**Kick-off memo: self-propelled pallet wrapping robot**

Warehouses that ship mixed goods wrap pallets where they stand and have no room for a fixed wrapping station. We will build them a robot that drives round a standing load and winds stretch film on it. An attendant attaches the film, starts the cycle and takes the robot to the next pallet. Volume is 300 a year.

**Loads and film**
- Pallets of 1,200 × 800 and 800 × 600 mm. Load faces may step by 40 mm.
- Sideways push on a load: 100 N at most.
- Film from 100 to 1,850 mm above the floor, with full travel in 25 s.
- Rolls 500 mm tall, up to 250 mm across and 20 kg, on 76 mm cores. Film pull adjustable from 20 to 100 N.

**Travel and power**
- 70 m/min along straight sides, on flat, dry concrete.
- 24 V on board; 5 hours' work at a mean 450 W; recharged within 14 hours from a single-phase socket.

**Size**
- Works in 1.6 m of clear floor round the pallet.
- At most 2.0 m long; passes a 2.7 m door; at most 450 kg with film.
- A fork truck must be able to lift it from the side, on tines of 100 × 40 mm.

**People**
- If it touches someone ahead, it stops before anything rigid reaches them.
- The descending film unit must not crush a foot. If its suspension breaks, it drops 50 mm at most.
- One emergency stop halts all motion.
- The attendant steers it by a handle that needs no more than 60 N and bears an 800 N downward lean.

**Making it**
Our shop cuts, folds, welds and turns metal. There will be no injection moulds or stamping dies for this product, and our press brake cannot fold a deep, nearly closed channel in one piece.

---

## What the robot has to pull, lift and survive

At the 450 kg limit, rolling drag is about 450 × 9.81 × 0.03 = 132 N. Film at my 115 N maximum brings it to 247 N, or 31 N m on 250 mm wheels. The film unit with a 20 kg roll weighs an estimated 74 kg, so the lift carries 726 N. The hardest cases are stopping from full speed, film pulling back on a raised film unit, and a broken lift chain.

## Following a load that nobody has measured

The robot must find its own way round. Distance sensors with powered steering would have to read ragged, shiny, half-wrapped faces. I choose touch: a 310 mm rubber wheel on an arm, fixed to a free-swinging front bogie. A spring turns the bogie toward the load. When a face ends, the arm swings in and steers the robot round the corner, with no steering motor.

The spring gives 341 N at a 43 mm lever, or 14.7 N m straight ahead. The feeler sits 282 mm ahead of the kingpin, so it pushes with 14.7 / 0.282 = 52 N. From there it can reach 56 mm further out before its arm passes dead centre, which covers the 40 mm step. The wheel slides over 176 mm of height, to run on the pallet or on the goods.

The bogie turns on a 30 mm S355 kingpin in two 6206 bearings. An oil damper slows its return.

## One axle behind, weight in front

Two separately driven rear wheels would need speed matching in every turn. One bought differential axle does that by itself. Its 400 W motor and 27:1 gearbox give 35 N m steadily against the 31 needed, and 102 rpm × π × 0.25 m = 80 m/min.

Film at 115 N, 1.83 m up, tips the robot back with 210 N m. Its weight resists with about 346 × 9.81 × 0.178 = 604 N m, which leaves some 540 N on the steered wheels. Two steel blocks of 13 kg on the nose provide 140 N m of that; without them about 345 N would be left.

## A fixed mast and a chain that reports its own failure

A telescopic mast would travel lower, but a fixed one ends at 2,423 mm and already clears the door. It is a 210 × 170 mm channel of 3 mm steel. The brake cannot fold it whole, so one side is folded separately and welded on. Eight acetal rollers guide the trolley inside, on eccentric pins that take up welding error.

A long screw would need a second nut against a stripped thread. I use 08B chain, because slack in it can work a catch. A self-locking worm gearmotor gives 25 N m on a 30.5 mm sprocket radius, or 818 N against 726. That margin is thin once friction is counted. At 79 mm/s the 1,500 mm travel takes 19 s.

The taut chain holds a sprung pawl out of a rack with 25 mm pitch. If it slackens, the pawl drops in. The rack hangs on two polyurethane buffers of 150 N/mm each, which give about 14 mm and limit the blow to about 4 kN.

## Keeping film tension steady

A motor-driven roller would add a control loop. I brake a 90 mm rubber-covered roller instead, with a 160 mm cast-iron drum and a phenolic pad behind a knob. Fully in, the spring gives 201 N: 201 × 0.29 × 80/45 = 104 N at the film, and about 12 N of reel drag brings it to roughly 115 N. Fully out, about 15 N remains. At 70 m/min the drum sheds 104 × 70 / 60 = 121 W, so it is an open cup under a vented lid.

## Meeting people

A scanner's field would have to change at every corner beside the load. A 6 mm polypropylene hoop, 814 mm wide, feels contact directly. It spreads when pushed and turns two sprung shoes, which open safety switches.

The hoop folds 361 mm before it meets the tiller's tail. From the axle's 80 m/min the robot would need 340 mm of that, so the controller caps the speed at 70. From there it runs 20 mm to trip, 36 mm in the 31 ms before the brake holds, and 213 mm at 3.2 m/s²: about 270 mm in all. Counted from 80 m/min, speed is also cut by 0.8 m/min for each degree of steering, because the fold is shorter in a turn, and by up to a tenth as the film unit rises.

A loose aluminium plate under the film unit can lift 23.6 mm and opens switches at opposite corners. All these switches and the stop button have two channels into a safety relay, which drops the contactors and applies the brake.

## The tiller

The tiller is 32 × 3 mm S355 tube. An 800 N lean on the lower stop acts 495 mm from the pivot, and gives about 265 MPa there against 355. A 550 N gas spring at a 56 mm lever returns it with 31 N m. With the tiller's own weight, the grip needs about 45 N.

## Making 300 a year

- **Chassis, mast, film unit:** S235 sheet and plate from 1.5 to 12.7 mm, laser-cut, folded and welded. S355 goes where stress is high.
- **Pins, hubs, bearing seats:** turned.
- **Covers:** vacuum-formed ABS on one-sided tools, with 3 to 4° of draft, trimmed on a router.
- **Bought:** axle, wheels, gearmotor, chain, bearings, struts, switches, charger and two 12 V 110 Ah batteries.

## Leads that move

The film unit's leads hang in a loop inside the mast, with a sheet partition between them and the chain. The tiller's lead runs inside its tube and makes a slack turn round the kingpin. The mast's harness ends in one plug under the deck.

## Building and servicing it

The welded parts are coated first. Axle, bumper shoes and bogie go on the chassis. The mast is completed separately, with its rollers set through the open back before the rack closes it, then bolted down with six M10. Electrics and batteries follow, then the film unit on four M8 bolts, the feeler, the covers and the tiller. For service the tiller is pinned down and the hood swings up 80°. The brake pad comes out at the back.

## Check against the brief

- **Pallet sizes and 40 mm steps:** to be tested. A step beyond 56 mm loses the load, and the cycle then ends.
- **Push of 100 N:** 52 N straight ahead by calculation, but 14.4 N m / 0.152 m = 95 N when the wheel reaches 40 mm into a step, since its lever shortens. A spring half as strong again would give about 143 N there. Slackening the spring takes off about a sixth. The damper adds to the 95 N on the way out of a step, so the push is to be tested, and whether the robot still steers.
- **Film height:** met, 78 to 2,078 mm.
- **Lift time:** 19 s at rated speed; to be tested with a full roll.
- **Film rolls:** met. A 250 mm roll needs 125 mm beside the spindle and has 138 to the lid; a 500 mm one ends at 578 mm, under the roof at 620. The lower hub's cone seats a 76 mm core, and the lift's load includes 20 kg of film.
- **Film pull:** 15 to 115 N by calculation; pad friction and drum heat to be tested.
- **Speed:** 70 m/min straight ahead, with nothing to spare. The cap for contact ahead holds it there; without it the robot would run at 80 with the film unit low and at 72 with it at the top. To be tested: up there, 3° of steering already brings it below 70.
- **Five hours:** 450 / 24 × 5 = 94 Ah of 110. Missed as soon as the batteries age: such ratings usually hold for a 20-hour discharge. Over five hours an AGM battery gives about 85% of its rating, here 94 Ah, which leaves nothing for ageing. Larger batteries must be chosen; whether they fit the bay is to be worked out.
- **Recharge:** 110 Ah at 12 A takes 9.2 hours, about 11 with the final stage. Larger batteries take longer, and about 140 Ah is the most that this charger fills in 14 hours; to be tested.
- **Clear floor:** estimated at 1.43 m; to be tested.
- **Height:** met, 2,423 mm.
- **Length:** at most 1,805 mm running straight with the tiller up and the brake knob fully out, and about 1,940 with the tiller down. At full left lock the feeler wheel swings ahead: 490 mm behind the rear axle, 735 to the kingpin, 586 on to the wheel's centre and its radius of 155 make 1,966 mm. So it is met, with the left stop at 30° and wider left turns; at 60° it would be about 2.11 m.
- **Mass:** the working figure is 346 kg with film. A piece-by-piece estimate is nearer 390. Both pass; the first machine will be weighed.
- **Fork lifting:** missed. The rails have 115 × 55 mm windows at 180 mm centres, behind removable skirts. The front wall's side flanges are notched, because plain ones would leave only 93 mm of the front windows open, too little for a 100 mm tine. Lifting by these windows is to be tested with the roll off, because the centre of mass lies close to the rear tine. A pocket for the rear tine, behind the drive wheels, must bring the weight between the tines. The pocket is bolted on only for lifting, with the film unit raised out of its place; its fit is to be worked out.
- **Contact ahead:** at the cap of 70 m/min, 270 of 361 mm at the hoop with the film unit low, and about 300 with it at the top, where the tyres grip less. To be tested; a slippery floor needs a lower speed. Missed beside the hoop, where the feeler and its arm stick out on one side and the film unit on the other: running into someone with them opens no safety switch. A safety scanner on each side must watch ahead of them, except under the tiller, where it would see the attendant's own legs. The one beside the load must change its field at every corner after all, by a two-channel steering encoder, because the present sensor reads left and right alike; whether it tells a leg from the load is to be tested. Missed too with the tiller down, when its grip stands about 130 mm ahead of the hoop. The grip needs a soft pad with a safety switch, and a speed that stops within it; 60 mm of length is left.
- **Foot protection:** the plate should trip within 10 mm and the lift stop in 6 more, at about 30 N; to be tested.
- **Broken suspension:** 25 + 14 = 39 mm for a broken chain; to be tested. Missed if the worm gear or the sprocket's key fails, because the chain then stays taut and holds the pawl out. A second pawl must enter the rack at overspeed, chain taut or not. After 25 mm of pitch and 16 of buffer it has 9 of the 50 left to trip and swing in; whether that is enough, and at what trip speed, is to be worked out.
- **Emergency stop:** provided in two channels; to be tested.
- **Handle:** about 45 N to lower it, and 14.7 N m / 0.69 m = 21 N to steer against the spring, with damper and tyres on top; both to be tested; under the 800 N lean the tube holds by calculation. The bar that stops the tiller is 20 mm thick and would see 157 MPa if its welded ends gave no restraint, against 235; a 16 mm bar would see about 306. That is to be tested too. Fully lowered, the gas spring has only 16 N m against the tiller's 14, so its return is weakest there. A spring that has lost an eighth of its force would no longer raise it; a stronger one, within the 60 N at the grip, is to be worked out.

The model that follows doesn't yet have the side scanners with their steering encoder, the grip's pad and switch, the second pawl, the larger batteries or the pocket for the rear tine. All of them hold up its release.

design.py (build123d, millimetres) builds the pieces and their assembly, and ends with product, the parts list, where each made piece names the folder of its shop programs. Its other words: bodies: what moves as one, the first standing still; joins: how the copies of a body hold; joints: a tree, each at 0 in the pose drawn; stops: copies that meet at the end of a range; loops: pins that close a linkage; couples: gears, screws, belts and cables; followers: pushed along until they touch; rolls: how it runs on the floor; springs: their two ends; cables: drawn only; order: each copy with the way it comes from, and how far; show: about six seconds of the product at work; along: threaded on before the wire is fixed; yearly: how many are made in a year; spec: the ratings, loads, sizes and flows of such a product; drives: what moves each axis; tools: tool points with their payload; tolerances: datums, sizes and fits that matter, by piece. Part 1 of 6:

FILE: design.py
"""Self-propelled pallet wrapping robot. x runs to the rear, y to the feeler's side; the origin lies under the rear axle."""

import functools
import math

from build123d import *


UP, DOWN, REAR, FRONT, RIGHT, LEFT = (0, 0, 1), (0, 0, -1), (1, 0, 0), (-1, 0, 0), (0, 1, 0), (0, -1, 0)
SIDES = (-1, 1)

# Stock and standards
T15, T2, T3, T5, T6, T10, T13 = 1.52, 1.9, 3.04, 4.76, 6.35, 9.53, 12.7  # sheet and plate
BEND_R = {T15: 2, T2: 2, T3: 4, T5: 5, T6: 10}
PITCH = {3: 0.5, 4: 0.7, 5: 0.8, 6: 1, 8: 1.25, 10: 1.5, 12: 1.75}
CLEAR = {3: 3.4, 4: 4.5, 5: 5.5, 6: 6.6, 8: 9, 10: 11, 12: 13}
BEARINGS = {6002: (15, 32, 9), 6004: (20, 42, 12), 6201: (12, 32, 10), 6204: (20, 47, 14), 6206: (30, 62, 16)}  # ISO 15: bore, outside, width
CIRCLIPS = {6201: (11.5, 1), 6204: (19, 1.2)}  # DIN 471 for these bearings' shafts: groove, thickness
COUNTERSINK = 18  # for ISO 10642 M8
PRESS, GROMMET_HOLE, DUCT_D = 0.025, 14, 40  # a seat that grips a bearing's outer ring is so much smaller
SLIP = 0.012  # a journal is so much smaller than its bearing's bore: ISO 286 g6
CLIP_T, CLIP_W, CLIP_SCREW, LIMIT_LEAD_D, TRIP_LEAD_D = 1.2, 10, (10, 0), 6, 5  # P-clips, and the leads that they hold

# Chassis
BOX_FRONT, BOX_REAR, BOX_HALF, BOX_LOW, BOX_TOP = -486, -128, 360, 28, 255
BOX_MID, BOX_FLANGE, WALL_HALF, BOX_INSIDE = (BOX_LOW + BOX_TOP) / 2, 45, BOX_HALF - T2, BOX_FRONT + T5
SKIRT_X, SKIRT_RISE = (BOX_FRONT + 28, BOX_REAR - 28), 95  # the skirts' screws
DECK, DECK_REAR, RAIL_Y, RAIL_REAR = 225, 150, 250, 100
RAIL_OUT, NOSE_TOP, NOSE_REAR, RIB_Y = RAIL_Y + T6, BOX_TOP + T13, -470, 270
MAST_DUCT, BAY_DUCT, NOSE_DUCT, BUMPER_DUCT = (0, 60), (-110, 220), (-660, 0), (222, 64.5)  # cable ways
MAST_SOCKET, MAST_SOCKET_SCREWS, MAST_PLUG_Z, MAST_PLUG_END = (0, 170), [(s * 28, 0) for s in SIDES], 20, 64
WEIGHT, WEIGHT_X, WEIGHT_Y, WEIGHT_BOLTS = (100, 210, 80), -540, 120, [(0, s * 60) for s in SIDES]

# Drive axle
WHEEL_D, WHEEL_W, WHEEL_RIM, WHEEL_SEAT = 250, 76, 190, 60
AXLE_Z, WHEEL_Y = WHEEL_D / 2, BOX_HALF - WHEEL_W
AXLE_PAD, AXLE_BOLT_X, AXLE_BOLT_Y = 150, 42, 228
DRIVE_MOTOR_X, KEY, KEY_L = -100, 6, 40  # DIN 6885 key for a 20 shaft
RELEASE_DIP, RELEASE_Z, RELEASE_FROM, RELEASE_L = 18, 16, 60, 160  # the brake's hand release reaches back under the axle
RELEASE_FLOOR, BALL_THREAD = RELEASE_FROM - 3, 14  # its rod is screwed tight onto the floors of both threads
DRIVE_BRAKE_Y, DRIVE_BRAKE_D, DRIVE_BRAKE_L, RELEASE_SWITCH_TOP = 110, 102, 43, 39

# Bumper
HOOP_X, HOOP_R, HOOP_TOE, BAND_T, BAND_H, BAND_Z = -909, 407, 13, 6, 100, 85
BAND_END, BAND_SCREW, BAND_SCREW_RISE = 201, 180, 36  # along the band's straight ends
SHOE_PIVOT, SHOE_SWING, SHOE_TAIL, SHOE_PIN, SHOE_PIN_D, SHOE_ROLLER = 221, 12, 114, 106, 10, 88
SHOE_BOSS_D, SHOE_SPRING, SHOE_SPRING_L, SHOE_LEVER = 20, 30, 26, 22
FORK_GAP, PIVOT_L = 57, 70  # the tiller and the bumper's shoes each turn in a fork, on a shoulder bolt
GUARD_X, GUARD_TOP, GUARD_SCREWS, GUARD_REST_Z = -612, 213, [(334, 174), (334, 200)], 145
SWITCH_T, SWITCH_HOLES, SWITCH_HINGE = 10.3, [(-11.1, 5.15), (11.1, -5.15)], (-11.5, 8.2)  # V3 microswitch
SWITCH_TILT, SWITCH_SWING, SWITCH_PRESSED, SWITCH_REACH, SWITCH_ROLLER_X = 6.89, 6.8, 5.1, 15, 13.4
SWITCH_SETTING_D = 5.5  # wide holes, in which each switch is set
SAFETY_T, SAFETY_END, SAFETY_HOLES = 16, -55, [(-38, s * 10) for s in SIDES]  # compact safety limit switch, about its lever's shaft
SAFETY_LEVER, SAFETY_ROLLER_D, SAFETY_ROLLER_Z, SAFETY_SWING = 25, 14, 22.5, 70

# Steering
KINGPIN_X, STEER, RIGHT_LOCK, LEFT_LOCK = -735, 20, 45, 30  # further left, the feeler wheel would make the robot too long
HOUSING_LOW, HOUSING_TOP, HOUSING_D, HOUSING_FLANGE, HOUSING_PCD = BOX_TOP + 0.5, 335, 76, 110, 93
LEVER_Z, LEVER_SPRING, LEVER_DAMPER, LEVER_FLATS = HOUSING_TOP + 3, (50, 122), 52, 24
LEVER_TOP = LEVER_Z + T10
SPRING_EYE, EYE_PLATE_X, DAMPER_POST, STOP_R, STOP_D = (-512, 50, 396), -482, (-700, -230), 110, 24
CAM_R, CAM_FALL, CAM_SPAN, CAM_GAP, SENSOR_ANGLE, SENSOR_R = 68, 0.1, 55, 1, 40, 94  # the lever's cam falls away from the steering sensor, in mm a degree to either side
CHEEK_Y, BOGIE_TOP, BOGIE_HALF, BOGIE_WEB_Z = FORK_GAP / 2, 208, 45, 130
BOGIE_DUCT, TILLER_SOCKET, KINGPIN_FLOAT = (-98, 12), (-68, -10), 0.8
FRONT_D, FRONT_W, FRONT_RIM, FRONT_Y = 200, 50, 156, 150

# Tiller
TILLER_X, TILLER_Z, TILLER_D, TILLER_FOOT, TILLER_KNEE, TILLER_R, TILLER_ARC, TILLER_END = -194, 105, 32, 78, 260, 620, 70, 70
TILLER_SWING, TILLER_TAIL, TILLER_FLAG_Z, TILLER_SENSOR_X, TILLER_LEAD_D, TILLER_LEAD_Z = 65, 57, 236, -128, 10, 148
TILLER_REST, GAS_EYE, TAIL_CRANK, TAIL_CATCH, CATCH_PARK = (TILLER_X + TILLER_D, 180), (30, 56), 10, 42, (-50, 110)
TILLER_WALL, TAIL_EYE, BUTTON_WELL_D, BUTTON_WELL = 3, 10, 40, 5
FLAG_GAP, TILLER_SENSOR_CAP, SENSOR_L = 5, 6, 54  # the flag stays clear of its sensor while the buffer gives
LOOP_D, LOOP_R, LOOP_OUT, LOOP_FROM, LOOP_TO = 16, 56, 170, 62.5, 58  # from an angle on the arc to a length beyond it
SLEEVE_D, SLEEVE_L, SLEEVE_SCREWS, HEAD_D, HEAD_L, HEAD_SCREW, BUTTON_Y = 48, 88, (24, 37), 52, 56, 8, 9.5

# Feeler
ARM_START, ARM_HEADING, ARM_WIDE, ARM_SIDE, ARM_WALL, ARM_CORNER = (-122, 44), 76, 40, 30, 2, 4
ARM_LOW, ARM_R, ARM_CRANK, ARM_RISE, ARM_PIN, ARM_END, ARM_SEAT, ARM_BOLTS = 278, 90, 30, 70, 660, 720, 130, (15, 65, 115)
FEELER_D, FEELER_W, FEELER_RIM, FEELER_Z, FEELER_BOSS, FEELER_PIN_D, FEELER_PIN_L = 310, 76, 155, 116, FRONT_W, 22, 280
FEELER_CROWN, FEELER_SHOULDER, FEELER_SEAM, BLOCK_SCREW, BLOCK_INBOARD = 9, 9, 1.5, 36, 46
FEELER_DROP, FEELER_LIFT = 90, BOGIE_TOP + ARM_RISE - FEELER_Z - FEELER_W  # how far the wheel is set down, and up to the arm

# Mast and lift
MAST_FRONT, MAST_REAR, MAST_HALF, MAST_TOP, MAST_GAP, MAST_SEAM = -30, 140, 105, 2290, 74, -5
MAST_LOW, MAST_IN, HEAD_LOW = DECK + T13, MAST_HALF - T3, MAST_TOP - T6
HEAD_SCREW_X, HEAD_SCREW_Z = (10, 98), 2263
FOOT_BOLTS = [(x, s * y) for x, y in ((-50, 90), (5, 130), (85, 130)) for s in SIDES]
LIFT, TRACK, TRACK_X, ROLLER_D, ROLLER_W, ROLLER_OUT = 1500, 30, 94.5, 40, 16, 19
ROLLER_ECCENTRIC, ROLLER_PLAY = 1, 0.1
BAR, BAR_X, BAR_Y, BAR_L, BAR_LOW, BUFFER = 30, 116.53, 51.5, 485, MAST_LOW + 30.5, 30
MAIN_ROLLER_Z, SIDE_ROLLER_Z = [(BAR_LOW + e, BAR_LOW + BAR_L - e) for e in (35, 78)]
MAIN_ROLLER_X = TRACK_X + ROLLER_D / 2 + ROLLER_PLAY, MAST_REAR - T3 - ROLLER_D / 2 - ROLLER_PLAY  # the carriage leans the lower pair on the tracks, the upper on the lips
MOUNT_Z, MOUNT_D, TROLLEY_LEAD_Z, TROLLEY_LEAD_D, TIE_Z, TIE_H = (390, 600), 20, 490, 11, (325, 518), 120
CHAIN_PITCH, CHAIN_LINKS, TEETH, CHAIN_X, SPROCKET_Z = 12.7, 332, 15, 59, 2340  # ISO 606 08B-1
CHAIN_R = CHAIN_PITCH / 2 / math.sin(math.pi / TEETH)
TOOTH_R, PULSE_GAP = CHAIN_R + 2.5, 1.2  # the teeth's narrow tips are a small target for the pulse sensor
PULSE_Z = SPROCKET_Z - TOOTH_R - PULSE_GAP
CHAIN_SPAN = (CHAIN_LINKS - TEETH) / 2 * CHAIN_PITCH
CHAIN_H, CHAIN_W, IDLER_Z, YOKE_DROP = 11.8, 17, SPROCKET_Z - CHAIN_SPAN, 70
YOKE_L, YOKE_W, YOKE_H, YOKE_WALL, YOKE_PLAY, YOKE_GUIDE_H = 30, 40, 120, 5, 0.4, 57
LUG_LINKS, LUG_T, LUG_SCREW_Z, LUG_WASHER = (138, 143), 10, (543, 568), 2.5  # the chain's two ends, counted from the top
GEARBOX_Y, GEARBOX_W, WORM_X, GEARBOX_BOLTS = 22, 60, CHAIN_X - 30, 60
RACK_HALF, RACK_X, RACK_PITCH, PAWL_Z, PAWL_SWING, PAWL_SPRING_Z = 38, MAST_REAR - T5, 25, 655, 10, 623
PAWL_BORE = 16.27  # a 41/64 inch drill
PAWL_PIN_D, PAWL_BACK, PAWL_SPACER_L, RACK_PAD, RACK_PLAY = 16, 2, 31.25, (22, PAWL_Z - 50), 0.7
RACK_DROP, RACK_GUIDE_Z, RACK_HANGERS, HANGER_L, HANGER_WASHER = 16, MAST_LOW + 42, [(119, s * 27) for s in SIDES], 50, 4
PARTITION_Y, PARTITION_Z, SLOT_END = 23, (400, 2000), 40
STRAP_Z, STRAP_Y, STRAP_OUT, SPROCKET_GUARD_X = (600, 1200, 1800), (-42, 78), 22, 131
RACK_SCREWS = [(s * 14, HEAD_LOW - 10) for s in SIDES]
CAP_REAR, CAP_H, CAP_SLANT, CAP_WALL, CAP_DRAFT, CAP_POSTS = 192, 130, 48, 2.2, 3, [(5, -78), (120, 0)]
RIM_GAP = 0.5  # under the rim of a formed cover

# Film carriage
WALL_X, WALL_Y, WALL_END, SHELF_Z, ROOF_Z, POST = 162, -275, 400, 62, 620, 20
POST_X = WALL_X + T3 + POST / 2
LID_FRONT, LID_REAR, LID_LEFT, LID_RIGHT, LID_LOW, LID_TOP = 158, 440, -322, 120, 624, 728
LID_FRONT_SCREW, LID_REAR_SCREWS, LID_SCREW_Z = -190, (-270, 70), 646
REEL, FILM_D, FILM_H, FILM_Z, CORE_D, CORE_BORE, SPINDLE_D, SPINDLE_L = (305, -460), 230, 500, 78, 100, 76, 20, 468
BRAKE_ROLLER, BRAKE_TUBE, BRAKE_RUBBER, BRAKE_LOW, BRAKE_L = (290, -130), 76, 90, 72, 520
DRUM_Z, DRUM_D, DRUM_H, DRUM_WALL, DRUM_PIN_Z = 642, 160, 46, 6, 703
PAD_Z, PAD_D, PAD_L, BARREL_BORE, BRAKE_SPRING_L = DRUM_Z + DRUM_H / 2, 35.6, 24, 36, 31
PLUNGER_L, BRAKE_NUT_D, BRAKE_NUT_L, BRAKE_NUT_SCREWS, KNOB_STUD = 7, 64, 10, [(0, s * 26) for s in SIDES], 25
IDLERS, IDLER_D, IDLER_BORE, IDLER_GAP = [(400, -235), (364, -166), (400, 85)], 40, 36, 12  # the film leaves behind the third, on one path whichever way the load lies
PHOTOCELL, ROOF_DUCT, JUNCTION_Z, JUNCTION_SCREWS = (300, 88), (215, 85), 400, [(s * 39, 0) for s in SIDES]
TRIP_HANGERS, TRIP_POSTS = [(185, -250), (350, -325), (350, 90)], [(350, -250), (190, 85)]  # the posts work the switches, at opposite corners
TRIP_SCREW_L, TRIP_LEVER, TRIP_HOLE = 30, 26, 10.5  # wide holes let the plate tilt
TRIP_Z, TRIP_TRAVEL = SHELF_Z - TRIP_SCREW_L, TRIP_SCREW_L - T6
ROOF_REAR = LID_REAR - T15

# Covers: rows of x and heights, at the side's crease, at the hood's seat and on the crown
COVER_NOSE, COVER_CORNER, COVER_REAR, COVER_HALF, COVER_LOW, COVER_SEAT, COVER_WALL, COVER_DRAFT = -815, -705, 118, 372, 250, 478, 3, 3
COVER_ROWS = [(-860, 385, 392, 408), (-780, 402, 411, 448), (-700, 418, 431, 485), (-610, 433, 454, 515), (-520, 447, 473, 533), (-440, 450, 478, 533),
              (-340, 452, 478, 510), (-220, 454, 478, 485), (-100, 456, 478, 478), (20, 458, 478, 478), (145, 460, 478, 478)]
NOTCH_X, NOTCH_HALF, NOTCH_R = MAST_FRONT - 4, MAST_HALF + 4, 10
HATCH_FRONT, HATCH_REAR, HATCH_HALF, HATCH_R = -448, -80, 285, 20
COVER_POSTS, COVER_MOUNT = [(x, s * y) for x, y in ((-385, 300), (40, 200)) for s in SIDES], 20
HOOD_ROWS = [(-580, 420, 470), (-520, 458, 524), (-455, 506, 578), (-385, 562, 629), (-310, 610, 669), (-225, 641, 696), (-130, 650, 704), (-10, 637, 689), (60, 614, 665), (125, 583, 634)]
HOOD_LOW, HOOD_REAR, HOOD_HALF, HOOD_WALL, HOOD_DRAFT, HOOD_NOSE, HOOD_NOSE_R = 480, 97, 318, 3, 4, -501, 2600
GRIP, GRIP_L, GRIP_H, GRIP_DEEP, GRIP_WALL = (-32, 567), 100, 48, 20, 1.9
HINGE, HINGE_SWING, HINGE_STOP, HINGE_Y, HOOD_BLOCKS, HOOD_BLOCK_Z = (-560, 432), 80, (45, -80), RIB_Y - 2, (-330, -140), 518
HOOD_SCREW_X = 13
HOOD_SCREWS = [x + s * HOOD_SCREW_X for x in HOOD_BLOCKS for s in SIDES]
NECK_R, NECK_ANGLE, STAY_CRANK, STAY_FOOT = 155, -66, 75, (-402, 244)  # the stay holds the hood shut with 3 N m, and open with 7

# Panel, modules and battery bay
PANEL_Y, PANEL_Z, PANEL_W, PANEL_H, PANEL_DEEP, PANEL_WALL, PANEL_DRAFT, PANEL_WING = 47, 1419, 304, 404, 60, 2.6, 3, 62
KEYPAD_X, KEYPAD_W, KEYPAD_H, KEY_COLUMNS, KEY_ROWS = 34, 216, 382, (-10, 99), (36, -2, -46, -82, -124, -163)
DISPLAY, DISPLAY_W, DISPLAY_H, STOP_BUTTON, KEYPAD_TAIL = (42, 100), 180, 72, (-30, 30), (45, -20)
DOME, DOME_D, VENT, VENT_R, VENT_D = (45, 55), 14, (45, -78), 10, 4
RESET_X, SEAM_X, SEAM_L, SEAM_W, SEAM_DEEP = 30, -81, 376, 3.175, 0.8
PANEL_BOSSES = [(x, s * 170) for x in (-76, 112) for s in SIDES]
PANEL_SCREWS = [(PANEL_Y + a * 54, b * 140) for a in SIDES for b in SIDES]  # a driver reaches them through the mast's slots
PANEL_BOARD, PANEL_BOARD_AT, PANEL_BOARD_Z, PANEL_DUCT, PANEL_DUCT_D = (130, 90), (45, -40), 12, (8, -112), 28
DRIVER_Y, DRIVER_Z, DRIVER_W, DRIVER_H, DRIVER_DEEP, DRIVER_SCREWS = 15, 2215, 220, 94, 55, [(x, y) for x in (-76, 91) for y in (-33, 33)]
LIFT_BOARD, LIFT_BOARD_AT, LIFT_BOARD_Z, BOARD_T, BOARD_INSET, DRIVER_DUCT, DRIVER_SLOT = (116, 76), (0, 0), 10, 1.6, 5, (6, -74), (118, 26)
LIFT_PLUGS = {"supply": (-37.5, -30), "motor": (-18.5, -30), "link": (10, -30), "sounder": (30, -30), "photocell": (18, -18), "pulse": (35, -18), "lower": (43, -7), "upper": (50, 4)}
PANEL_PLUGS = {"trunk": (-38, -35), "link": (-8, -35), "stop": (-45, 35), "display": (-3, 35), "keypad": (0, 20)}
SOUNDER_Y, SOUNDER_Z, SOUNDER_W, SOUNDER_H, SOUNDER_SCREWS, SOUNDER_DUCT = -18, 2040, 146, 144, [(-50, 55), (50, -58)], (70, 1930)
BATTERY_X, BATTERY_Y, BATTERY_L, BATTERY_W, BATTERY_H, TIE_RODS = -260, 96, 330, 173, 215, (-380, -140)
BATTERY_TOP, TERMINAL = DECK + T2 + BATTERY_H, (135, 55)
CHARGER, CHARGER_SCREWS, EARTH = (-240, -226), [(a * 108, b * 16) for a in SIDES for b in SIDES], (-390, -226)
PLATE_X, PLATE_Y, PLATE_L, PLATE_H, PLATE_SCREWS = -250, 256, 220, 270, [(s * 80, 30) for s in SIDES]
# On the plates: place, and half the screws' distance
ELECTRICS = CONTROLLER, CONTACTOR, SECOND_CONTACTOR, FUSE, FUSE_BLOCK, TERMINALS, CHARGER_FUSE = (35, 75, 62), (-72, 62, 30), (-72, 130, 30), (-45, 182, 40), (56, 254, 37), (56, 150, 47), (-65, 240, 25)
RELAYS, RELAY_PLATE_H = [(-48, 195, 52), (65, 215, 25), (65, 170, 25)], 240
SAFETY_RELAY, *ENABLE_RELAYS = RELAYS
# Main switch and mains inlet, in the back of the body beside the mast
SUPPLY_Y, SUPPLY_HALF, SUPPLY_TOP, ISOLATOR_Z, INLET_Z = 216, 44, 380, 345, 280
ISOLATOR_D, ISOLATOR_DEEP, ISOLATOR_SCREWS = 48, 36, [(s * 32, 0) for s in SIDES]
INLET_CUTOUT, INLET_DEEP, INLET_SCREWS, CHARGER_GLAND = (28, 20), 40, [(s * 20, 0) for s in SIDES], (110, 37)  # IEC 60320 C14 with a flange


def at(x, y, z, up=UP, along=None):
    return Location(Plane((x, y, z), x_dir=along, z_dir=up))


def polar(r, degrees, origin=(0, 0)):
    return origin[0] + r * math.cos(math.radians(degrees)), origin[1] + r * math.sin(math.radians(degrees))


def tan(degrees):
    return math.tan(math.radians(degrees))


def both_halves(points):
    return points + [(x, -y) for x, y in points[::-1]]


def corners(size, inset):
    return [(a * (size[0] / 2 - inset), b * (size[1] / 2 - inset)) for a in SIDES for b in SIDES]


def strip(points, t, plane=Plane.XY, r=None):
    """The section of bent sheet: one face follows the points, and the metal lies to their left."""
    near, r = [Vector(p) for p in points], r or BEND_R[t]
    ways = [(b - a).normalized() for a, b in zip(near, near[1:])]
    lefts = [Vector(-w.Y, w.X) for w in ways]
    far = [p + (a + b) * (t / (1 + a.dot(b))) for p, a, b in zip(near, lefts[:1] + lefts, lefts + lefts[-1:])]
    with BuildSketch(plane) as section:
        Polygon(*near, *far[::-1], align=None)
        for k in range(1, len(near) - 1):
            inner, outer = (far[k], near[k]) if ways[k - 1].cross(ways[k]).Z > 0 else (near[k], far[k])
            fillet(section.vertices().sort_by_distance(inner)[0], r)
            fillet(section.vertices().sort_by_distance(outer)[0], r + t)
    return section.sketch


def outline(points, r=0, plane=Plane.XY):
    with BuildSketch(plane) as flat:
        Polygon(*points, align=None)
        if r:
            fillet(flat.vertices(), r)
    return flat.sketch


def profile(*points):
    """Half the section of a turned piece, as (diameter, z) or (diameter, z, chamfer)."""
    spots, out = [Vector(p[0] / 2, p[1]) for p in points], []
    for k, (p, spot) in enumerate(zip(points, spots)):
        out += [spot + (spots[n % len(spots)] - spot).normalized() * p[2] for n in (k - 1, k + 1)] if len(p) > 2 else [spot]
    return outline(out, plane=Plane.XZ)


def holes(d, points, way=UP, length=60):
    with Locations(*[at(*(*p, 0)[:3], way) for p in points]):
        Cylinder(d / 2, length, mode=Mode.SUBTRACT)


def tapped(d, points, way, depth):
    """Blind threads whose mouths face that way, drilled three pitches deeper."""
    core = round(d - PITCH[d] + 0.01, 1)
    with Locations(*[at(*p, way) for p in points]):
        Cylinder(d / 2, depth, align=(Align.CENTER, Align.CENTER, Align.MAX), mode=Mode.SUBTRACT)
        Cylinder(core / 2, depth + 3 * PITCH[d], align=(Align.CENTER, Align.CENTER, Align.MAX), mode=Mode.SUBTRACT)


def block(x0, x1, y0, y1, z0, z1, mode=Mode.ADD):
    with Locations(((x0 + x1) / 2, (y0 + y1) / 2, (z0 + z1) / 2)):
        Box(abs(x1 - x0), abs(y1 - y0), abs(z1 - z0), mode=mode)


def rod(d, length, place=Location(), mode=Mode.ADD):
    with Locations(place):
        Cylinder(d / 2, length, align=(Align.CENTER, Align.CENTER, Align.MIN), mode=mode)


def make_ring(bore, d, length):
    with BuildPart() as ring:
        with BuildSketch():
            Circle(d / 2)
            if bore:
                Circle(bore / 2, mode=Mode.SUBTRACT)
        extrude(amount=length)
    return ring.part


def make_post(d, length, thread, depth, both=False):
    with BuildPart() as post:
        rod(d, length)
        tapped(thread, [(0, 0, length)], UP, depth)
        if both:
            tapped(thread, [(0, 0, 0)], DOWN, depth)
    return post.part


# ---- Chassis: a weldment of laser-cut plate

def make_deck():
    with BuildPart() as deck:
        extrude(outline(both_halves([(BOX_INSIDE, 345), (BOX_REAR - T5, 345), (BOX_REAR - T5, RAIL_OUT), (RAIL_REAR, RAIL_OUT), (RAIL_REAR, 165), (DECK_REAR, 155)])), T10)
        holes(10, FOOT_BOLTS)
        holes(CLEAR[8], [(x, 0) for x in TIE_RODS])
        holes(6, [(PLATE_X + x, s * (PLATE_Y + y)) for x, y in PLATE_SCREWS for s in SIDES])
        holes(4, [(MAST_SOCKET[0] + x, MAST_SOCKET[1] + y) for x, y in MAST_SOCKET_SCREWS])
        holes(5, [(CHARGER[0] + x, CHARGER[1] + y) for x, y in CHARGER_SCREWS] + [EARTH])
        holes(DUCT_D, [MAST_DUCT, BAY_DUCT])
        holes(28, [(CHAIN_X, 0)])  # for the socket that tensions the chain
        holes(14, [(BAR_X, s * BAR_Y) for s in SIDES])
    return deck.part


def make_floor():
    with BuildPart() as floor:
        block(BOX_INSIDE, -175, -RAIL_Y, RAIL_Y, 0, T13)
        holes(20, [(-330, s * 200) for s in SIDES])  # drains
    return floor.part


def make_rail():
    with BuildPart() as rail:
        extrude(outline([(BOX_INSIDE, BOX_LOW), (-110, BOX_LOW), (-70, AXLE_PAD + T13), (RAIL_REAR, AXLE_PAD + T13), (RAIL_REAR, DECK - T10), (BOX_INSIDE, DECK - T10)]), T6)
        with BuildSketch():
            with Locations((-405, 165), (-225, 165)):
                RectangleRounded(115, 55, 10)  # for the tines of a fork lift
        extrude(amount=T6, mode=Mode.SUBTRACT)
    return rail.part


def make_front_wall():
    with BuildPart() as wall:
        end = BOX_FRONT + BOX_FLANGE
        extrude(strip([(end, WALL_HALF), (BOX_FRONT, WALL_HALF), (BOX_FRONT, -WALL_HALF), (end, -WALL_HALF)], T5), BOX_TOP - BOX_MID, both=True)
        holes(5, [(SKIRT_X[0], a * WALL_HALF, b * SKIRT_RISE) for a in SIDES for b in SIDES], RIGHT)
        holes(GROMMET_HOLE, [(BOX_FRONT, s * BUMPER_DUCT[0], BUMPER_DUCT[1] - BOX_MID) for s in SIDES], REAR)
        block(-463, end + 1, -BOX_HALF, BOX_HALF, 137 - BOX_MID, 193 - BOX_MID, Mode.SUBTRACT)  # clears the rails' front windows for a tine
    return wall.part


def make_wheel_wall():
    with BuildPart() as wall:
        extrude(strip([(BOX_REAR, RAIL_OUT), (BOX_REAR, WALL_HALF), (BOX_REAR - BOX_FLANGE, WALL_HALF)], T5), BOX_TOP - BOX_MID, both=True)
        holes(5, [(SKIRT_X[1], WALL_HALF, s * SKIRT_RISE) for s in SIDES], RIGHT)
    return wall.part


def make_axle_seat():
    with BuildPart() as seat:
        with BuildSketch():
            with Locations((0, 9)):
                RectangleRounded(130, 62, 5)
        extrude(amount=T13)
        holes(10, [(s * AXLE_BOLT_X, 0) for s in SIDES])
    return seat.part


def housing_bolts():
    return [polar(HOUSING_PCD / 2, a) for a in range(45, 360, 90)]


def make_nose_plate():
    with BuildPart() as nose:
        extrude(outline(both_halves([(-795, 70), (-700, 290), (-640, 352), (NOSE_REAR, 352)]), 8), T13)
        holes(HOUSING_D + 0.5, [(KINGPIN_X, 0)])
        holes(8, [(KINGPIN_X + x, y) for x, y in housing_bolts()])
        holes(CLEAR[10], [(WEIGHT_X + x, s * WEIGHT_Y + y) for x, y in WEIGHT_BOLTS for s in SIDES])
        holes(GROMMET_HOLE, [NOSE_DUCT])
    return nose.part


def make_counterweight():  # keeps the steered wheels down against the film's pull on the raised carriage
    with BuildPart() as weight:
        Box(*WEIGHT, align=(Align.CENTER, Align.CENTER, Align.MIN))
        tapped(10, [(x, y, 0) for x, y in WEIGHT_BOLTS], DOWN, 22)
    return weight.part


def make_nose_rib():
    with BuildPart() as rib:
        extrude(outline([(-680, NOSE_TOP), (NOSE_REAR, NOSE_TOP), (NOSE_REAR, DECK), (-370, DECK), (-370, 250), (-540, 452), (-585, 452), (-680, 398)]), T6)
        holes(6, [HINGE, polar(*HINGE_STOP, HINGE)])
    return rib.part


def make_eye_plate():  # its nuts set the feeler's thrust, and are reached under the hood
    with BuildPart() as plate:
        high = SPRING_EYE[2] - NOSE_TOP
        extrude(outline([(-30, 0), (30, 0), (14, high + 14), (-14, high + 14)], 2), T10)
        holes(CLEAR[8], [(0, high)])
    return plate.part


def make_guard_bracket():
    with BuildPart() as bracket:
        with BuildSketch():
            with BuildLine():
                Polyline((318, 155), (350, 155), (350, BOX_TOP), (225, BOX_TOP), (225, 242))
                RadiusArc((225, 242), (318, 155), 130)
            make_face()
        extrude(amount=T5)
        holes(5, GUARD_SCREWS)
    return bracket.part


def make_guard_rest():  # backs the guard's free edge
    with BuildPart() as rest:
        block(-22, 0, 325, BOX_HALF - T3 - 0.5, -T5 / 2, T5 / 2)
    return rest.part


def make_nut_plate():
    with BuildPart() as plate:
        with BuildSketch():
            RectangleRounded(32, 18, 2)
        extrude(amount=T3)
        holes(3, SWITCH_HOLES)
    return plate.part


def make_steering_stop():
    return make_ring(0, STOP_D, BOX_TOP - BOGIE_TOP + T10)


def make_damper_post():
    return make_post(20, LEVER_TOP - NOSE_TOP, 6, 14)


def make_cover_post():
    return make_post(16, COVER_SEAT - COVER_WALL - COVER_MOUNT - DECK, 6, 20)


def make_sensor_bracket():
    with BuildPart() as bracket:
        extrude(strip([(0, 92), (0, 0), (35, 0)], T3, Plane.XZ), 16, both=True)
        holes(12.5, [(0, 0, LEVER_Z + T10 / 2 - NOSE_TOP)], REAR)
    return bracket.part


def make_supply_plate():  # shuts the notch in the cover's back
    with BuildPart() as plate:
        foot, half = RAIL_OUT - SUPPLY_Y, SUPPLY_HALF + 10
        side = [(foot, DECK - T10), (foot, DECK + 5), (half, COVER_LOW - 5), (half, SUPPLY_TOP + 10)]
        extrude(outline(side + [(-x, z) for x, z in side[::-1]], 3), -T5)
        with BuildSketch():
            with Locations((0, INLET_Z)):
                RectangleRounded(*INLET_CUTOUT, 2)
        extrude(amount=-T5, mode=Mode.SUBTRACT)
        holes(ISOLATOR_D + 1, [(0, ISOLATOR_Z)])
        holes(4, [(x, ISOLATOR_Z) for x, _ in ISOLATOR_SCREWS])
        holes(3, [(x, INLET_Z) for x, _ in INLET_SCREWS])
    return plate.part


def make_skirt():
    with BuildPart() as skirt:
        with BuildSketch():
            with Locations(((BOX_FRONT + BOX_REAR) / 2, BOX_MID)):
                RectangleRounded(BOX_REAR - BOX_FRONT, BOX_TOP - BOX_LOW, 3)
        extrude(amount=T2)
        holes(CLEAR[5], [(x, BOX_MID + s * SKIRT_RISE) for x in SKIRT_X for s in SIDES])
    return skirt.part


# ---- Bumper: a push from any side spreads the hoop, and turns a shoe. Its tail opens a safety switch after 2 degrees: 20 mm and 20 N at the nose.
# From the controller's cap of 70 m/min the robot then runs 36 mm until the brake is on, and 213 mm braked (the rear tyres at a grip of 0.6): 270 in all, and the hoop folds 361 before it meets the tiller's tail.
# In a turn the nose runs further and the fold is shorter, so the speed, counted from 80 m/min, is cut by 0.8 for each degree of steering: 253 of 338 mm at 20 degrees, 228 of 313 at 30, 208 of 266 at 45.
# A raised carriage unloads the braked tyres, so the speed falls with its height, by a tenth at the top; under the cap that leaves 300 mm straight ahead.

def band_point(length, inward=0):
    """On the right-hand straight end of the band, so far behind the hoop."""
    return polar(length, -HOOP_TOE, polar(HOOP_R - inward, 90 - HOOP_TOE, (HOOP_X, 0)))


BAND_FACE = (*polar(1, 90 - HOOP_TOE), 0)
SHOE_IN, SHOE_OUT = SHOE_BOSS_D / 2, SHOE_BOSS_D / 2 + T6  # a shoe is drawn about its pivot: x runs back along the band, y outward
SHOE_AXIS = band_point(SHOE_PIVOT, BAND_T + SHOE_OUT)
SHOE_PINS = [(SHOE_PIN, SHOE_OUT + SHOE_PIN_D / 2), polar(SHOE_IN - SHOE_PIN_D / 2, 90 - SHOE_SWING, polar(SHOE_PIN, -SHOE_SWING))]  # stops, at rest and fully turned
SHOE_SWITCH = polar(-SAFETY_LEVER, SHOE_LEVER, (SHOE_ROLLER, SHOE_IN - SAFETY_ROLLER_D / 2))


def make_bumper_band():
    with BuildPart() as band:
        with BuildSketch():
            with BuildLine():
                for inward in (0, BAND_T):
                    x, y = band_point(0, inward)
                    ThreePointArc((x, y), (HOOP_X - HOOP_R + inward, 0), (x, -y))
                for s in SIDES:
                    Polyline(*[(x, s * y) for x, y in (band_point(0), band_point(BAND_END), band_point(BAND_END, BAND_T), band_point(0, BAND_T))])
            make_face()
        extrude(amount=BAND_H / 2, both=True)
        x, y = band_point(BAND_SCREW)
        for s in SIDES:
            holes(CLEAR[5], [(x, s * y, z * BAND_SCREW_RISE) for z in SIDES], (BAND_FACE[0], s * BAND_FACE[1], 0))
    return band.part


def make_bumper_shoe():
    with BuildPart() as shoe:
        front, neck = BAND_SCREW - 18 - SHOE_PIVOT, BAND_END - SHOE_PIVOT
        half = [(front, BAND_H / 2), (neck, BAND_H / 2), (neck, 24), (20, 24), (40, 9), (SHOE_TAIL, 9)]
        extrude(outline(both_halves(half), 2, Plane.XZ.offset(-SHOE_OUT)), T6)
        holes(5, [(BAND_SCREW - SHOE_PIVOT, 0, s * BAND_SCREW_RISE) for s in SIDES], RIGHT)
        holes(8, [(SHOE_SPRING, 0, 0)], RIGHT)
    return shoe.part


BOSS_L, BOSS_BORE = FORK_GAP - 2.4, 14


def make_pivot_boss(d):
    with BuildPart() as boss:
        revolve(profile((BOSS_BORE, 0, 0.3), (d, 0, 0.5), (d, BOSS_L, 0.5), (BOSS_BORE, BOSS_L, 0.3)))
    return boss.part


def make_shoe_boss():
    return make_pivot_boss(SHOE_BOSS_D)


def make_shoe_arm():
    with BuildPart() as arm:
        def wall(y):
            return (BOX_FRONT - SHOE_AXIS[0]) / math.cos(math.radians(HOOP_TOE)) - y * tan(HOOP_TOE), y
        extrude(outline([(-15, -13), (45, -56), wall(-56), wall(35), (95, 35), (-15, 14)], 2), T6)
        holes(12.2, [(0, 0)])
        holes(SHOE_PIN_D + 0.3, SHOE_PINS)
        holes(CLEAR[4], [(SHOE_SWITCH[0] + y, SHOE_SWITCH[1] + x) for x, y in SAFETY_HOLES])
    return arm.part


def make_shoe_stop():
    return make_ring(0, SHOE_PIN_D, FORK_GAP + 2 * T6)


def make_spring_seat():
    with BuildPart() as seat:
        block(-12, 12, -FORK_GAP / 2, FORK_GAP / 2, 0, T6)
        holes(8, [(0, 0)])
    return seat.part


def make_band_clamp():
    with BuildPart() as clamp:
        with BuildSketch():
            RectangleRounded(BAND_H, 24, 3)
        extrude(amount=T2)
        holes(CLEAR[5], [(s * BAND_SCREW_RISE, 0) for s in SIDES])
    return clamp.part


SPRINGS = {  # wire, outside, active coils, free length, fitted length
    "bumper": (1.2, 12.5, 8, 36, SHOE_SPRING_L),
    "pawl": (0.8, 10, 4, 19, BAR / 2 + PAWL_BACK - T6),
    "brake": (3, 28, 4, 38, BRAKE_SPRING_L),
    "reel": (2.2, 27, 4, 41, 26),
}


def make_spring(name):
    wire, d, _, _, fitted = SPRINGS[name]
    return make_ring(d - 2 * wire, d, fitted)


def make_bumper_spring():
    return make_spring("bumper")


def make_bumper_guard(side=1):
    with BuildPart() as guard:
        extrude(strip([(BOX_FRONT - 2, BOX_HALF), (GUARD_X - T3, BOX_HALF), (GUARD_X - T3, 318)], T3, Plane.XY.offset(BOX_LOW)), GUARD_TOP - BOX_LOW)
        block(GUARD_X - 10, GUARD_X + 6, 300, BOX_HALF, BOX_LOW, 160, Mode.SUBTRACT)  # the shoe passes here
        holes(CLEAR[5], [(GUARD_X, y, z) for y, z in GUARD_SCREWS], REAR)
        if side < 0:
            mirror(about=Plane.XZ, mode=Mode.REPLACE)
    return guard.part


def make_right_guard():
    return make_bumper_guard(1)


def make_left_guard():
    return make_bumper_guard(-1)


# ---- Steering bogie, drawn about the kingpin as if it ran straight ahead

BOGIE = Pos(KINGPIN_X, 0, 0) * Rot(0, 0, -STEER)
TILLER_CATCH = polar(TAIL_CATCH, TILLER_SWING - 90, (TILLER_X, TILLER_Z))  # the catch pin holds the tiller down here while the hood is open
TILLER_STOP, TAIL_PIN = polar(23, TILLER_SWING, TILLER_CATCH), polar(TILLER_TAIL, -90 - TAIL_CRANK)
KINGPIN_LOW, KINGPIN_TOP, KINGPIN_CAP = BOGIE_WEB_Z - 5, LEVER_TOP - 1, 8


def press_seat(size, grip=PRESS):
    return BEARINGS[size][1] - grip, BEARINGS[size][2]


def journal(size):
    return BEARINGS[size][0] - SLIP


def make_kingpin_housing():  # the lower bearing carries the nose; the upper one is pushed by both rings onto the spacer, and stops short of its shoulder
    with BuildPart() as housing:
        seat, width = press_seat(6206)
        high, low, light = HOUSING_TOP - HOUSING_LOW, NOSE_TOP - HOUSING_LOW, press_seat(6206, 0.012)[0]
        floor = high - width - KINGPIN_FLOAT
        revolve(profile((seat, 0, 0.5), (HOUSING_D, 0, 1), (HOUSING_D, low), (HOUSING_FLANGE, low, 0.5), (HOUSING_FLANGE, low + 12, 0.5), (HOUSING_D, low + 12), (HOUSING_D, high, 1),
                        (light, high, 0.5), (light, floor), (54, floor), (54, width), (seat, width)))
        holes(CLEAR[8], housing_bolts())
    return housing.part


def make_kingpin():
    with BuildPart() as pin:
        shoulder, top = HOUSING_LOW - KINGPIN_LOW, KINGPIN_TOP - KINGPIN_LOW
        revolve(profile((0, 0), (40, 0, 1), (40, shoulder, 0.5), (journal(6206), shoulder), (journal(6206), top, 1), (0, top)))
        tapped(12, [(0, 0, top)], UP, 28)
        for s in SIDES:
            block(-20, 20, s * LEVER_FLATS / 2, s * 20, top - T10, top, Mode.SUBTRACT)
    return pin.part


def make_kingpin_spacer():
    return make_ring(32, 38, HOUSING_TOP - HOUSING_LOW - 2 * BEARINGS[6206][2])


def make_kingpin_cap():
    with BuildPart() as cap:
        revolve(profile((CLEAR[12], 0, 0.5), (40, 0, 0.5), (40, KINGPIN_CAP, 1), (CLEAR[12], KINGPIN_CAP, 0.5)))
    return cap.part


def make_steering_lever():  # its cam is taught straight ahead and at the right stop, which takes out the errors of welds and flats
    with BuildPart() as lever:
        cam = [polar(CAM_R - abs(k) * CAM_SPAN * CAM_FALL, SENSOR_ANGLE + k * CAM_SPAN) for k in (-1, -0.5, 0, 0.5, 1)]
        with BuildSketch():
            with BuildLine():
                ThreePointArc(*cam[:3])
                ThreePointArc(*cam[2:])
                Polyline(cam[-1], polar(*LEVER_SPRING), (0, 0), cam[0])
            make_face()
            Circle(28)
            with Locations(Location(polar(LEVER_SPRING[0] / 2, LEVER_SPRING[1]), LEVER_SPRING[1])):
                SlotCenterToCenter(LEVER_SPRING[0], 28)
        extrude(amount=T10)
        with BuildSketch():
            Circle(15.1)
            Rectangle(40, LEVER_FLATS + 0.2, mode=Mode.INTERSECT)
        extrude(amount=T10, mode=Mode.SUBTRACT)
        holes(6, [(LEVER_DAMPER, 0)])
        holes(CLEAR[8], [polar(*LEVER_SPRING)])
    return lever.part


def make_spring_post():
    with BuildPart() as post:
        neck = SPRING_EYE[2] - LEVER_TOP
        revolve(profile((0, 0), (16, 0, 0.5), (16, neck - 3.5), (11, neck - 3.5), (11, neck + 3.5), (16, neck + 3.5), (16, neck + 8, 1), (0, neck + 8)))
        tapped(8, [(0, 0, 0)], DOWN, 14)
    return post.part


SPRING_HOOK = (BOGIE * Pos(*polar(*LEVER_SPRING), SPRING_EYE[2])).position
SPRING_WAY = (Vector(SPRING_EYE) - SPRING_HOOK).normalized()
SPRINGS["steering"] = (5.5, 58, 15.5, 149, (Vector(SPRING_EYE) - SPRING_HOOK).length - 8 - 9)  # 14.7 N m straight ahead, which is 52 N at the feeler, and 95 N when it is 40 mm into a step; 9 N m at right lock


def make_steering_spring():
    return make_spring("steering")


def make_bogie_cheek():
    with BuildPart() as cheek:
        top = BOGIE_TOP - T10
        with BuildSketch():
            Polygon((-174, 72), (-12, 72), (13, 38), (70, 38), (100, 150), (100, top), (-174, top), align=None)
            with Locations((TILLER_X + 20, TILLER_Z)):
                SlotCenterToCenter(40, 34)
        extrude(amount=T6)
        holes(30.3, [(0, FRONT_D / 2)])
        holes(12.2, [(TILLER_X, TILLER_Z), TILLER_REST])
        holes(20.3, [TILLER_STOP])
        holes(16.3, [GAS_EYE])
        holes(8.2, [TILLER_CATCH, CATCH_PARK])
    return cheek.part


def arm_point(length, aside=0):
    return polar(aside, 90 - ARM_HEADING, polar(length, 180 - ARM_HEADING, ARM_START))


def make_bogie_top():
    with BuildPart() as top:
        with BuildSketch():
            Polygon(*both_halves([(-143, BOGIE_HALF), (105, BOGIE_HALF)]), align=None)
            Polygon(arm_point(-25, 41), arm_point(ARM_SEAT, 21), arm_point(ARM_SEAT, -21), arm_point(0, -21), align=None)  # carries the feeler arm
        extrude(amount=T10)
        holes(40.3, [(0, 0)])
        holes(12.5, [(TILLER_SENSOR_X, 0)])
        holes(GROMMET_HOLE, [BOGIE_DUCT])
        holes(16.3, [TILLER_SOCKET])
        holes(8, [arm_point(s) for s in ARM_BOLTS])
    return top.part


def make_bogie_web():
    with BuildPart() as web:
        block(-40, 40, -CHEEK_Y, CHEEK_Y, 0, T10)
        holes(40.3, [(0, 0)])
    return web.part


def groove(z, way=1, size=6204):
    """Profile points of a DIN 471 groove that starts at z."""
    floor, t = CIRCLIPS[size]
    end = z + way * (t + 0.1)
    return [(journal(size), z), (floor, z), (floor, end), (journal(size), end)][::way]


def make_stub_axle():
    with BuildPart() as stub:
        end = FRONT_Y + FRONT_W
        revolve(profile((0, 0), (30, 0, 2), (30, FRONT_Y, 1.5), (journal(6204), FRONT_Y), *groove(end + 0.1), (journal(6204), end + 5, 1), (0, end + 5)))
    return stub.part


def make_wheel_spacer():  # between the inner rings
    return make_ring(21, 25, FRONT_W - 2 * BEARINGS[6204][2])


def make_tiller_stop():
    return make_ring(0, 20, 2 * (CHEEK_Y + T6))


GAS_BOSS_L = CHEEK_Y + T6 - T10 / 2 - 10
STAY_Y = HINGE_Y - T5 - GAS_BOSS_L


def make_gas_spring_boss(length=GAS_BOSS_L):
    with BuildPart() as boss:
        rod(16, length)
        holes(6, [(0, 0)])
    return boss.part


def make_stay_boss():
    return make_gas_spring_boss(RIB_Y - STAY_Y)


def make_tiller_buffer():  # polyurethane tube, 95 Shore A: it bears the gas spring's thrust
    return make_ring(12, TILLER_D, 2 * CHEEK_Y - 1)


# ---- Tiller

def tiller_point(angle, beyond=0):
    x, z = polar(beyond, 90 - angle, polar(TILLER_R, 180 - angle, (TILLER_X + TILLER_R, TILLER_KNEE)))
    return Vector(x, 0, z)


TILLER_TIP = at(*tiller_point(TILLER_ARC), tiller_point(TILLER_ARC, 1) - tiller_point(TILLER_ARC), RIGHT)
LOOP_CHORD = tiller_point(TILLER_ARC, LOOP_TO) - tiller_point(LOOP_FROM)
SLEEVE_FROM = 2


def make_tiller_tube():  # on its lower stop, a lean of 800 N on the grip gives 265 MPa at the pivot
    with BuildPart() as tube:
        with BuildLine() as path:
            Line((TILLER_X, 0, TILLER_FOOT), tiller_point(0))
            ThreePointArc(tiller_point(0), tiller_point(TILLER_ARC / 2), tiller_point(TILLER_ARC))
            Line(tiller_point(TILLER_ARC), tiller_point(TILLER_ARC, TILLER_END))
        with BuildSketch(Plane((TILLER_X, 0, TILLER_FOOT))):
            Circle(TILLER_D / 2)
            Circle(TILLER_D / 2 - TILLER_WALL, mode=Mode.SUBTRACT)
        sweep(path=path.line)
        holes(20, [(TILLER_X, 0, TILLER_Z)], RIGHT)
        holes(CLEAR[4], [tiller_point(TILLER_ARC, SLEEVE_FROM + z) - Vector(0, TILLER_D / 2) for z in SLEEVE_SCREWS], RIGHT, 12)  # the sleeve's screws locate it here
        holes(TILLER_LEAD_D, [(TILLER_X, TILLER_D / 2, TILLER_LEAD_Z)], RIGHT, 12)  # the lead leaves on the neutral axis
    return tube.part


def make_tiller_boss():
    return make_pivot_boss(19.8)

def make_tiller_plug():
    return make_ring(0, TILLER_D, T5)


def make_tiller_tail():  # cranked a little: the gas spring keeps its lever when the tiller is right down, and the hoop its fold
    with BuildPart() as tail:
        top, knee = TILLER_FOOT - T5 - TILLER_Z, -TAIL_CATCH - 8
        with BuildSketch():
            Polygon((13, top), (-13, top), polar(TAIL_EYE - 0.5, 160, TAIL_PIN), polar(TAIL_EYE - 0.5, -55, TAIL_PIN), (13, knee), align=None)
            with Locations(TAIL_PIN):
                Circle(TAIL_EYE)
        extrude(amount=T10)
        holes(6, [TAIL_PIN])
        holes(CLEAR[8], [(0, -TAIL_CATCH)])
    return tail.part


def make_tiller_flag():
    with BuildPart() as flag:
        extrude(outline(both_halves([(0, 22), (60, 22), (80, 12)]), 2), T5)  # seen by the tiller sensor
        holes(TILLER_D + 0.2, [(0, 0)])
    return flag.part


def make_grip_loop():
    with BuildPart() as loop:
        with BuildLine() as path:
            FilletPolyline((0, TILLER_D / 2), (0, LOOP_OUT), (LOOP_CHORD.length, LOOP_OUT), (LOOP_CHORD.length, SLEEVE_D / 2), radius=LOOP_R)
        with BuildSketch(Plane((0, TILLER_D / 2, 0), z_dir=RIGHT)):
            Circle(LOOP_D / 2)
            Circle(LOOP_D / 2 - 2, mode=Mode.SUBTRACT)
        sweep(path=path.line)
    return loop.part


def make_tiller_sleeve():
    with BuildPart() as sleeve:
        revolve(profile((TILLER_D + 0.4, 0, 0.5), (SLEEVE_D, 0, 4), (SLEEVE_D, SLEEVE_L, 0.5), (TILLER_D + 0.4, SLEEVE_L, 0.5)))
        holes(4, [(0, -SLEEVE_D / 2, SLEEVE_L - HEAD_SCREW)], RIGHT, 24)
        holes(4, [(-SLEEVE_D / 2, 0, z) for z in SLEEVE_SCREWS], REAR, 24)
    return sleeve.part


BUTTON_SEAT = HEAD_L - BUTTON_WELL


def make_tiller_head():  # its rim shrouds the buttons
    with BuildPart() as head:
        revolve(profile((24, -16), (TILLER_D + 0.2, -16, 1), (TILLER_D + 0.2, 0), (HEAD_D, 0, 1.5), (HEAD_D, HEAD_L, 4),
                        (BUTTON_WELL_D, HEAD_L), (BUTTON_WELL_D, BUTTON_SEAT), (0, BUTTON_SEAT), (0, BUTTON_SEAT - 16), (24, BUTTON_SEAT - 16)))
        for s in SIDES:
            add(Pos(s * BUTTON_Y, 0, BUTTON_SEAT) * revolve(profile((0, 0), (12, 0), (12, -20), (11, -20), (11, -23), (0, -26.3)), mode=Mode.PRIVATE), mode=Mode.SUBTRACT)  # M12 x 1
        holes(CLEAR[4], [(0, -14, -HEAD_SCREW)], RIGHT, 12)
    return head.part


# ---- Feeler

ARM = BOGIE * Pos(*ARM_START, BOGIE_TOP + ARM_SIDE / 2) * Rot(0, 0, 180 - ARM_HEADING)
ARM_KNEE = ARM_LOW + ARM_R * tan(ARM_CRANK / 2)
FEELER = BOGIE * Pos(*arm_point(ARM_PIN - 0.25), FEELER_Z)  # the screws push the pin against the wall of its hole
FEELER_BOSS_Z, BLOCK_WIDE, BLOCK_SIDE, FEELER_SCREW_L = (FEELER_W - FEELER_BOSS) / 2, 35, 25.4, 55


# The wheel's outer edge runs about 470 outside the body, which then clears the corners of a pallet by 60, and of a half pallet by 30; it follows steps of up to 50 in the load's face
def make_feeler_arm():  # its root lies low, to pass under the cover at full lock
    with BuildPart() as arm:
        with BuildLine(Plane.XZ) as path:
            FilletPolyline((0, 0), (ARM_KNEE, 0), (ARM_KNEE + ARM_RISE / tan(ARM_CRANK), ARM_RISE), (ARM_END, ARM_RISE), radius=ARM_R)
        with BuildSketch(Plane.YZ):
            RectangleRounded(ARM_WIDE, ARM_SIDE, ARM_CORNER)
            RectangleRounded(ARM_WIDE - 2 * ARM_WALL, ARM_SIDE - 2 * ARM_WALL, ARM_CORNER - ARM_WALL, mode=Mode.SUBTRACT)
        sweep(path=path.line)
        holes(CLEAR[8], [(x, 0) for x in ARM_BOLTS])
        holes(14, [(x, 0, ARM_SIDE / 2) for x in ARM_BOLTS], UP, ARM_SIDE)  # the heads bear on the block inside
        holes(FEELER_PIN_D + 0.5, [(ARM_PIN, 0, ARM_RISE)])
        holes(CLEAR[6], [(ARM_PIN - BLOCK_SCREW, 0, ARM_RISE + ARM_SIDE / 2)], UP, ARM_SIDE)
    return arm.part


def make_arm_block():  # the bolts clamp through it
    with BuildPart() as insert:
        with BuildSketch(Plane.YZ):
            RectangleRounded(BLOCK_WIDE, BLOCK_SIDE, 2)
        extrude(amount=ARM_SEAT)
        holes(CLEAR[8], [(x, 0) for x in ARM_BOLTS])
    return insert.part


def make_feeler_block():
    with BuildPart() as insert:
        with BuildSketch(Plane.YZ.offset(-BLOCK_INBOARD)):
            RectangleRounded(BLOCK_WIDE, BLOCK_SIDE, 2)
        extrude(amount=BLOCK_INBOARD + ARM_END - ARM_PIN)
        holes(6, [(-BLOCK_SCREW, 0)])
        holes(FEELER_PIN_D + 0.5, [(0, 0)])
        mouths = [(ARM_END - ARM_PIN, 0, s * 6) for s in SIDES]
        holes(6, mouths, REAR, 2 * (ARM_END - ARM_PIN))
        holes(CLEAR[6], mouths, REAR, 2 * (ARM_END - ARM_PIN - 24))
    return insert.part


def make_feeler_pin():
    with BuildPart() as pin:
        revolve(profile((0, -5), (journal(6204), -5, 1), *groove(0, -1), *groove(FEELER_BOSS + 0.1), (journal(6204), FEELER_BOSS + 5), (FEELER_PIN_D, FEELER_BOSS + 7),
                        (FEELER_PIN_D, FEELER_PIN_L - 5, 2), (0, FEELER_PIN_L - 5)))
    return pin.part


# ---- Mast: a folded channel; the trolley's rollers run between its lips and two square tracks

PANEL = at(MAST_FRONT, PANEL_Y, PANEL_Z, FRONT, LEFT)
DRIVER = at(MAST_FRONT, DRIVER_Y, DRIVER_Z, FRONT, LEFT)
SOUNDER = at(MAST_FRONT, SOUNDER_Y, SOUNDER_Z, FRONT, LEFT)


def spots(frame, points):
    return [tuple((frame * Pos(*p)).position) for p in points]


def lift_board_holes():
    return [(LIFT_BOARD_AT[0] + x, LIFT_BOARD_AT[1] + y) for x, y in corners(LIFT_BOARD, BOARD_INSET)]


def make_mast():
    with BuildPart() as mast:
        section = [(MAST_SEAM, MAST_HALF), (MAST_FRONT, MAST_HALF), (MAST_FRONT, -MAST_HALF), (MAST_REAR, -MAST_HALF), (MAST_REAR, -MAST_GAP)]
        extrude(strip(section, T3, Plane.XY.offset(MAST_LOW)), MAST_TOP - MAST_LOW)
        holes(CLEAR[6], [(x, -MAST_HALF, HEAD_SCREW_Z) for x in HEAD_SCREW_X], RIGHT)
        holes(CLEAR[5], spots(PANEL, PANEL_SCREWS), REAR)
        holes(12, spots(PANEL, [p for p in PANEL_BOSSES if p[0] > 0]), REAR)
        holes(PANEL_DUCT_D, spots(PANEL, [PANEL_DUCT]), REAR)
        holes(3, spots(DRIVER, DRIVER_SCREWS + lift_board_holes()) + spots(SOUNDER, SOUNDER_SCREWS), REAR)
        with BuildSketch(Plane(DRIVER)):
            with Locations(DRIVER_DUCT):
                SlotOverall(*DRIVER_SLOT)
        extrude(amount=-T3, mode=Mode.SUBTRACT)
        holes(GROMMET_HOLE, [(MAST_FRONT, *SOUNDER_DUCT)], REAR)
    return mast.part
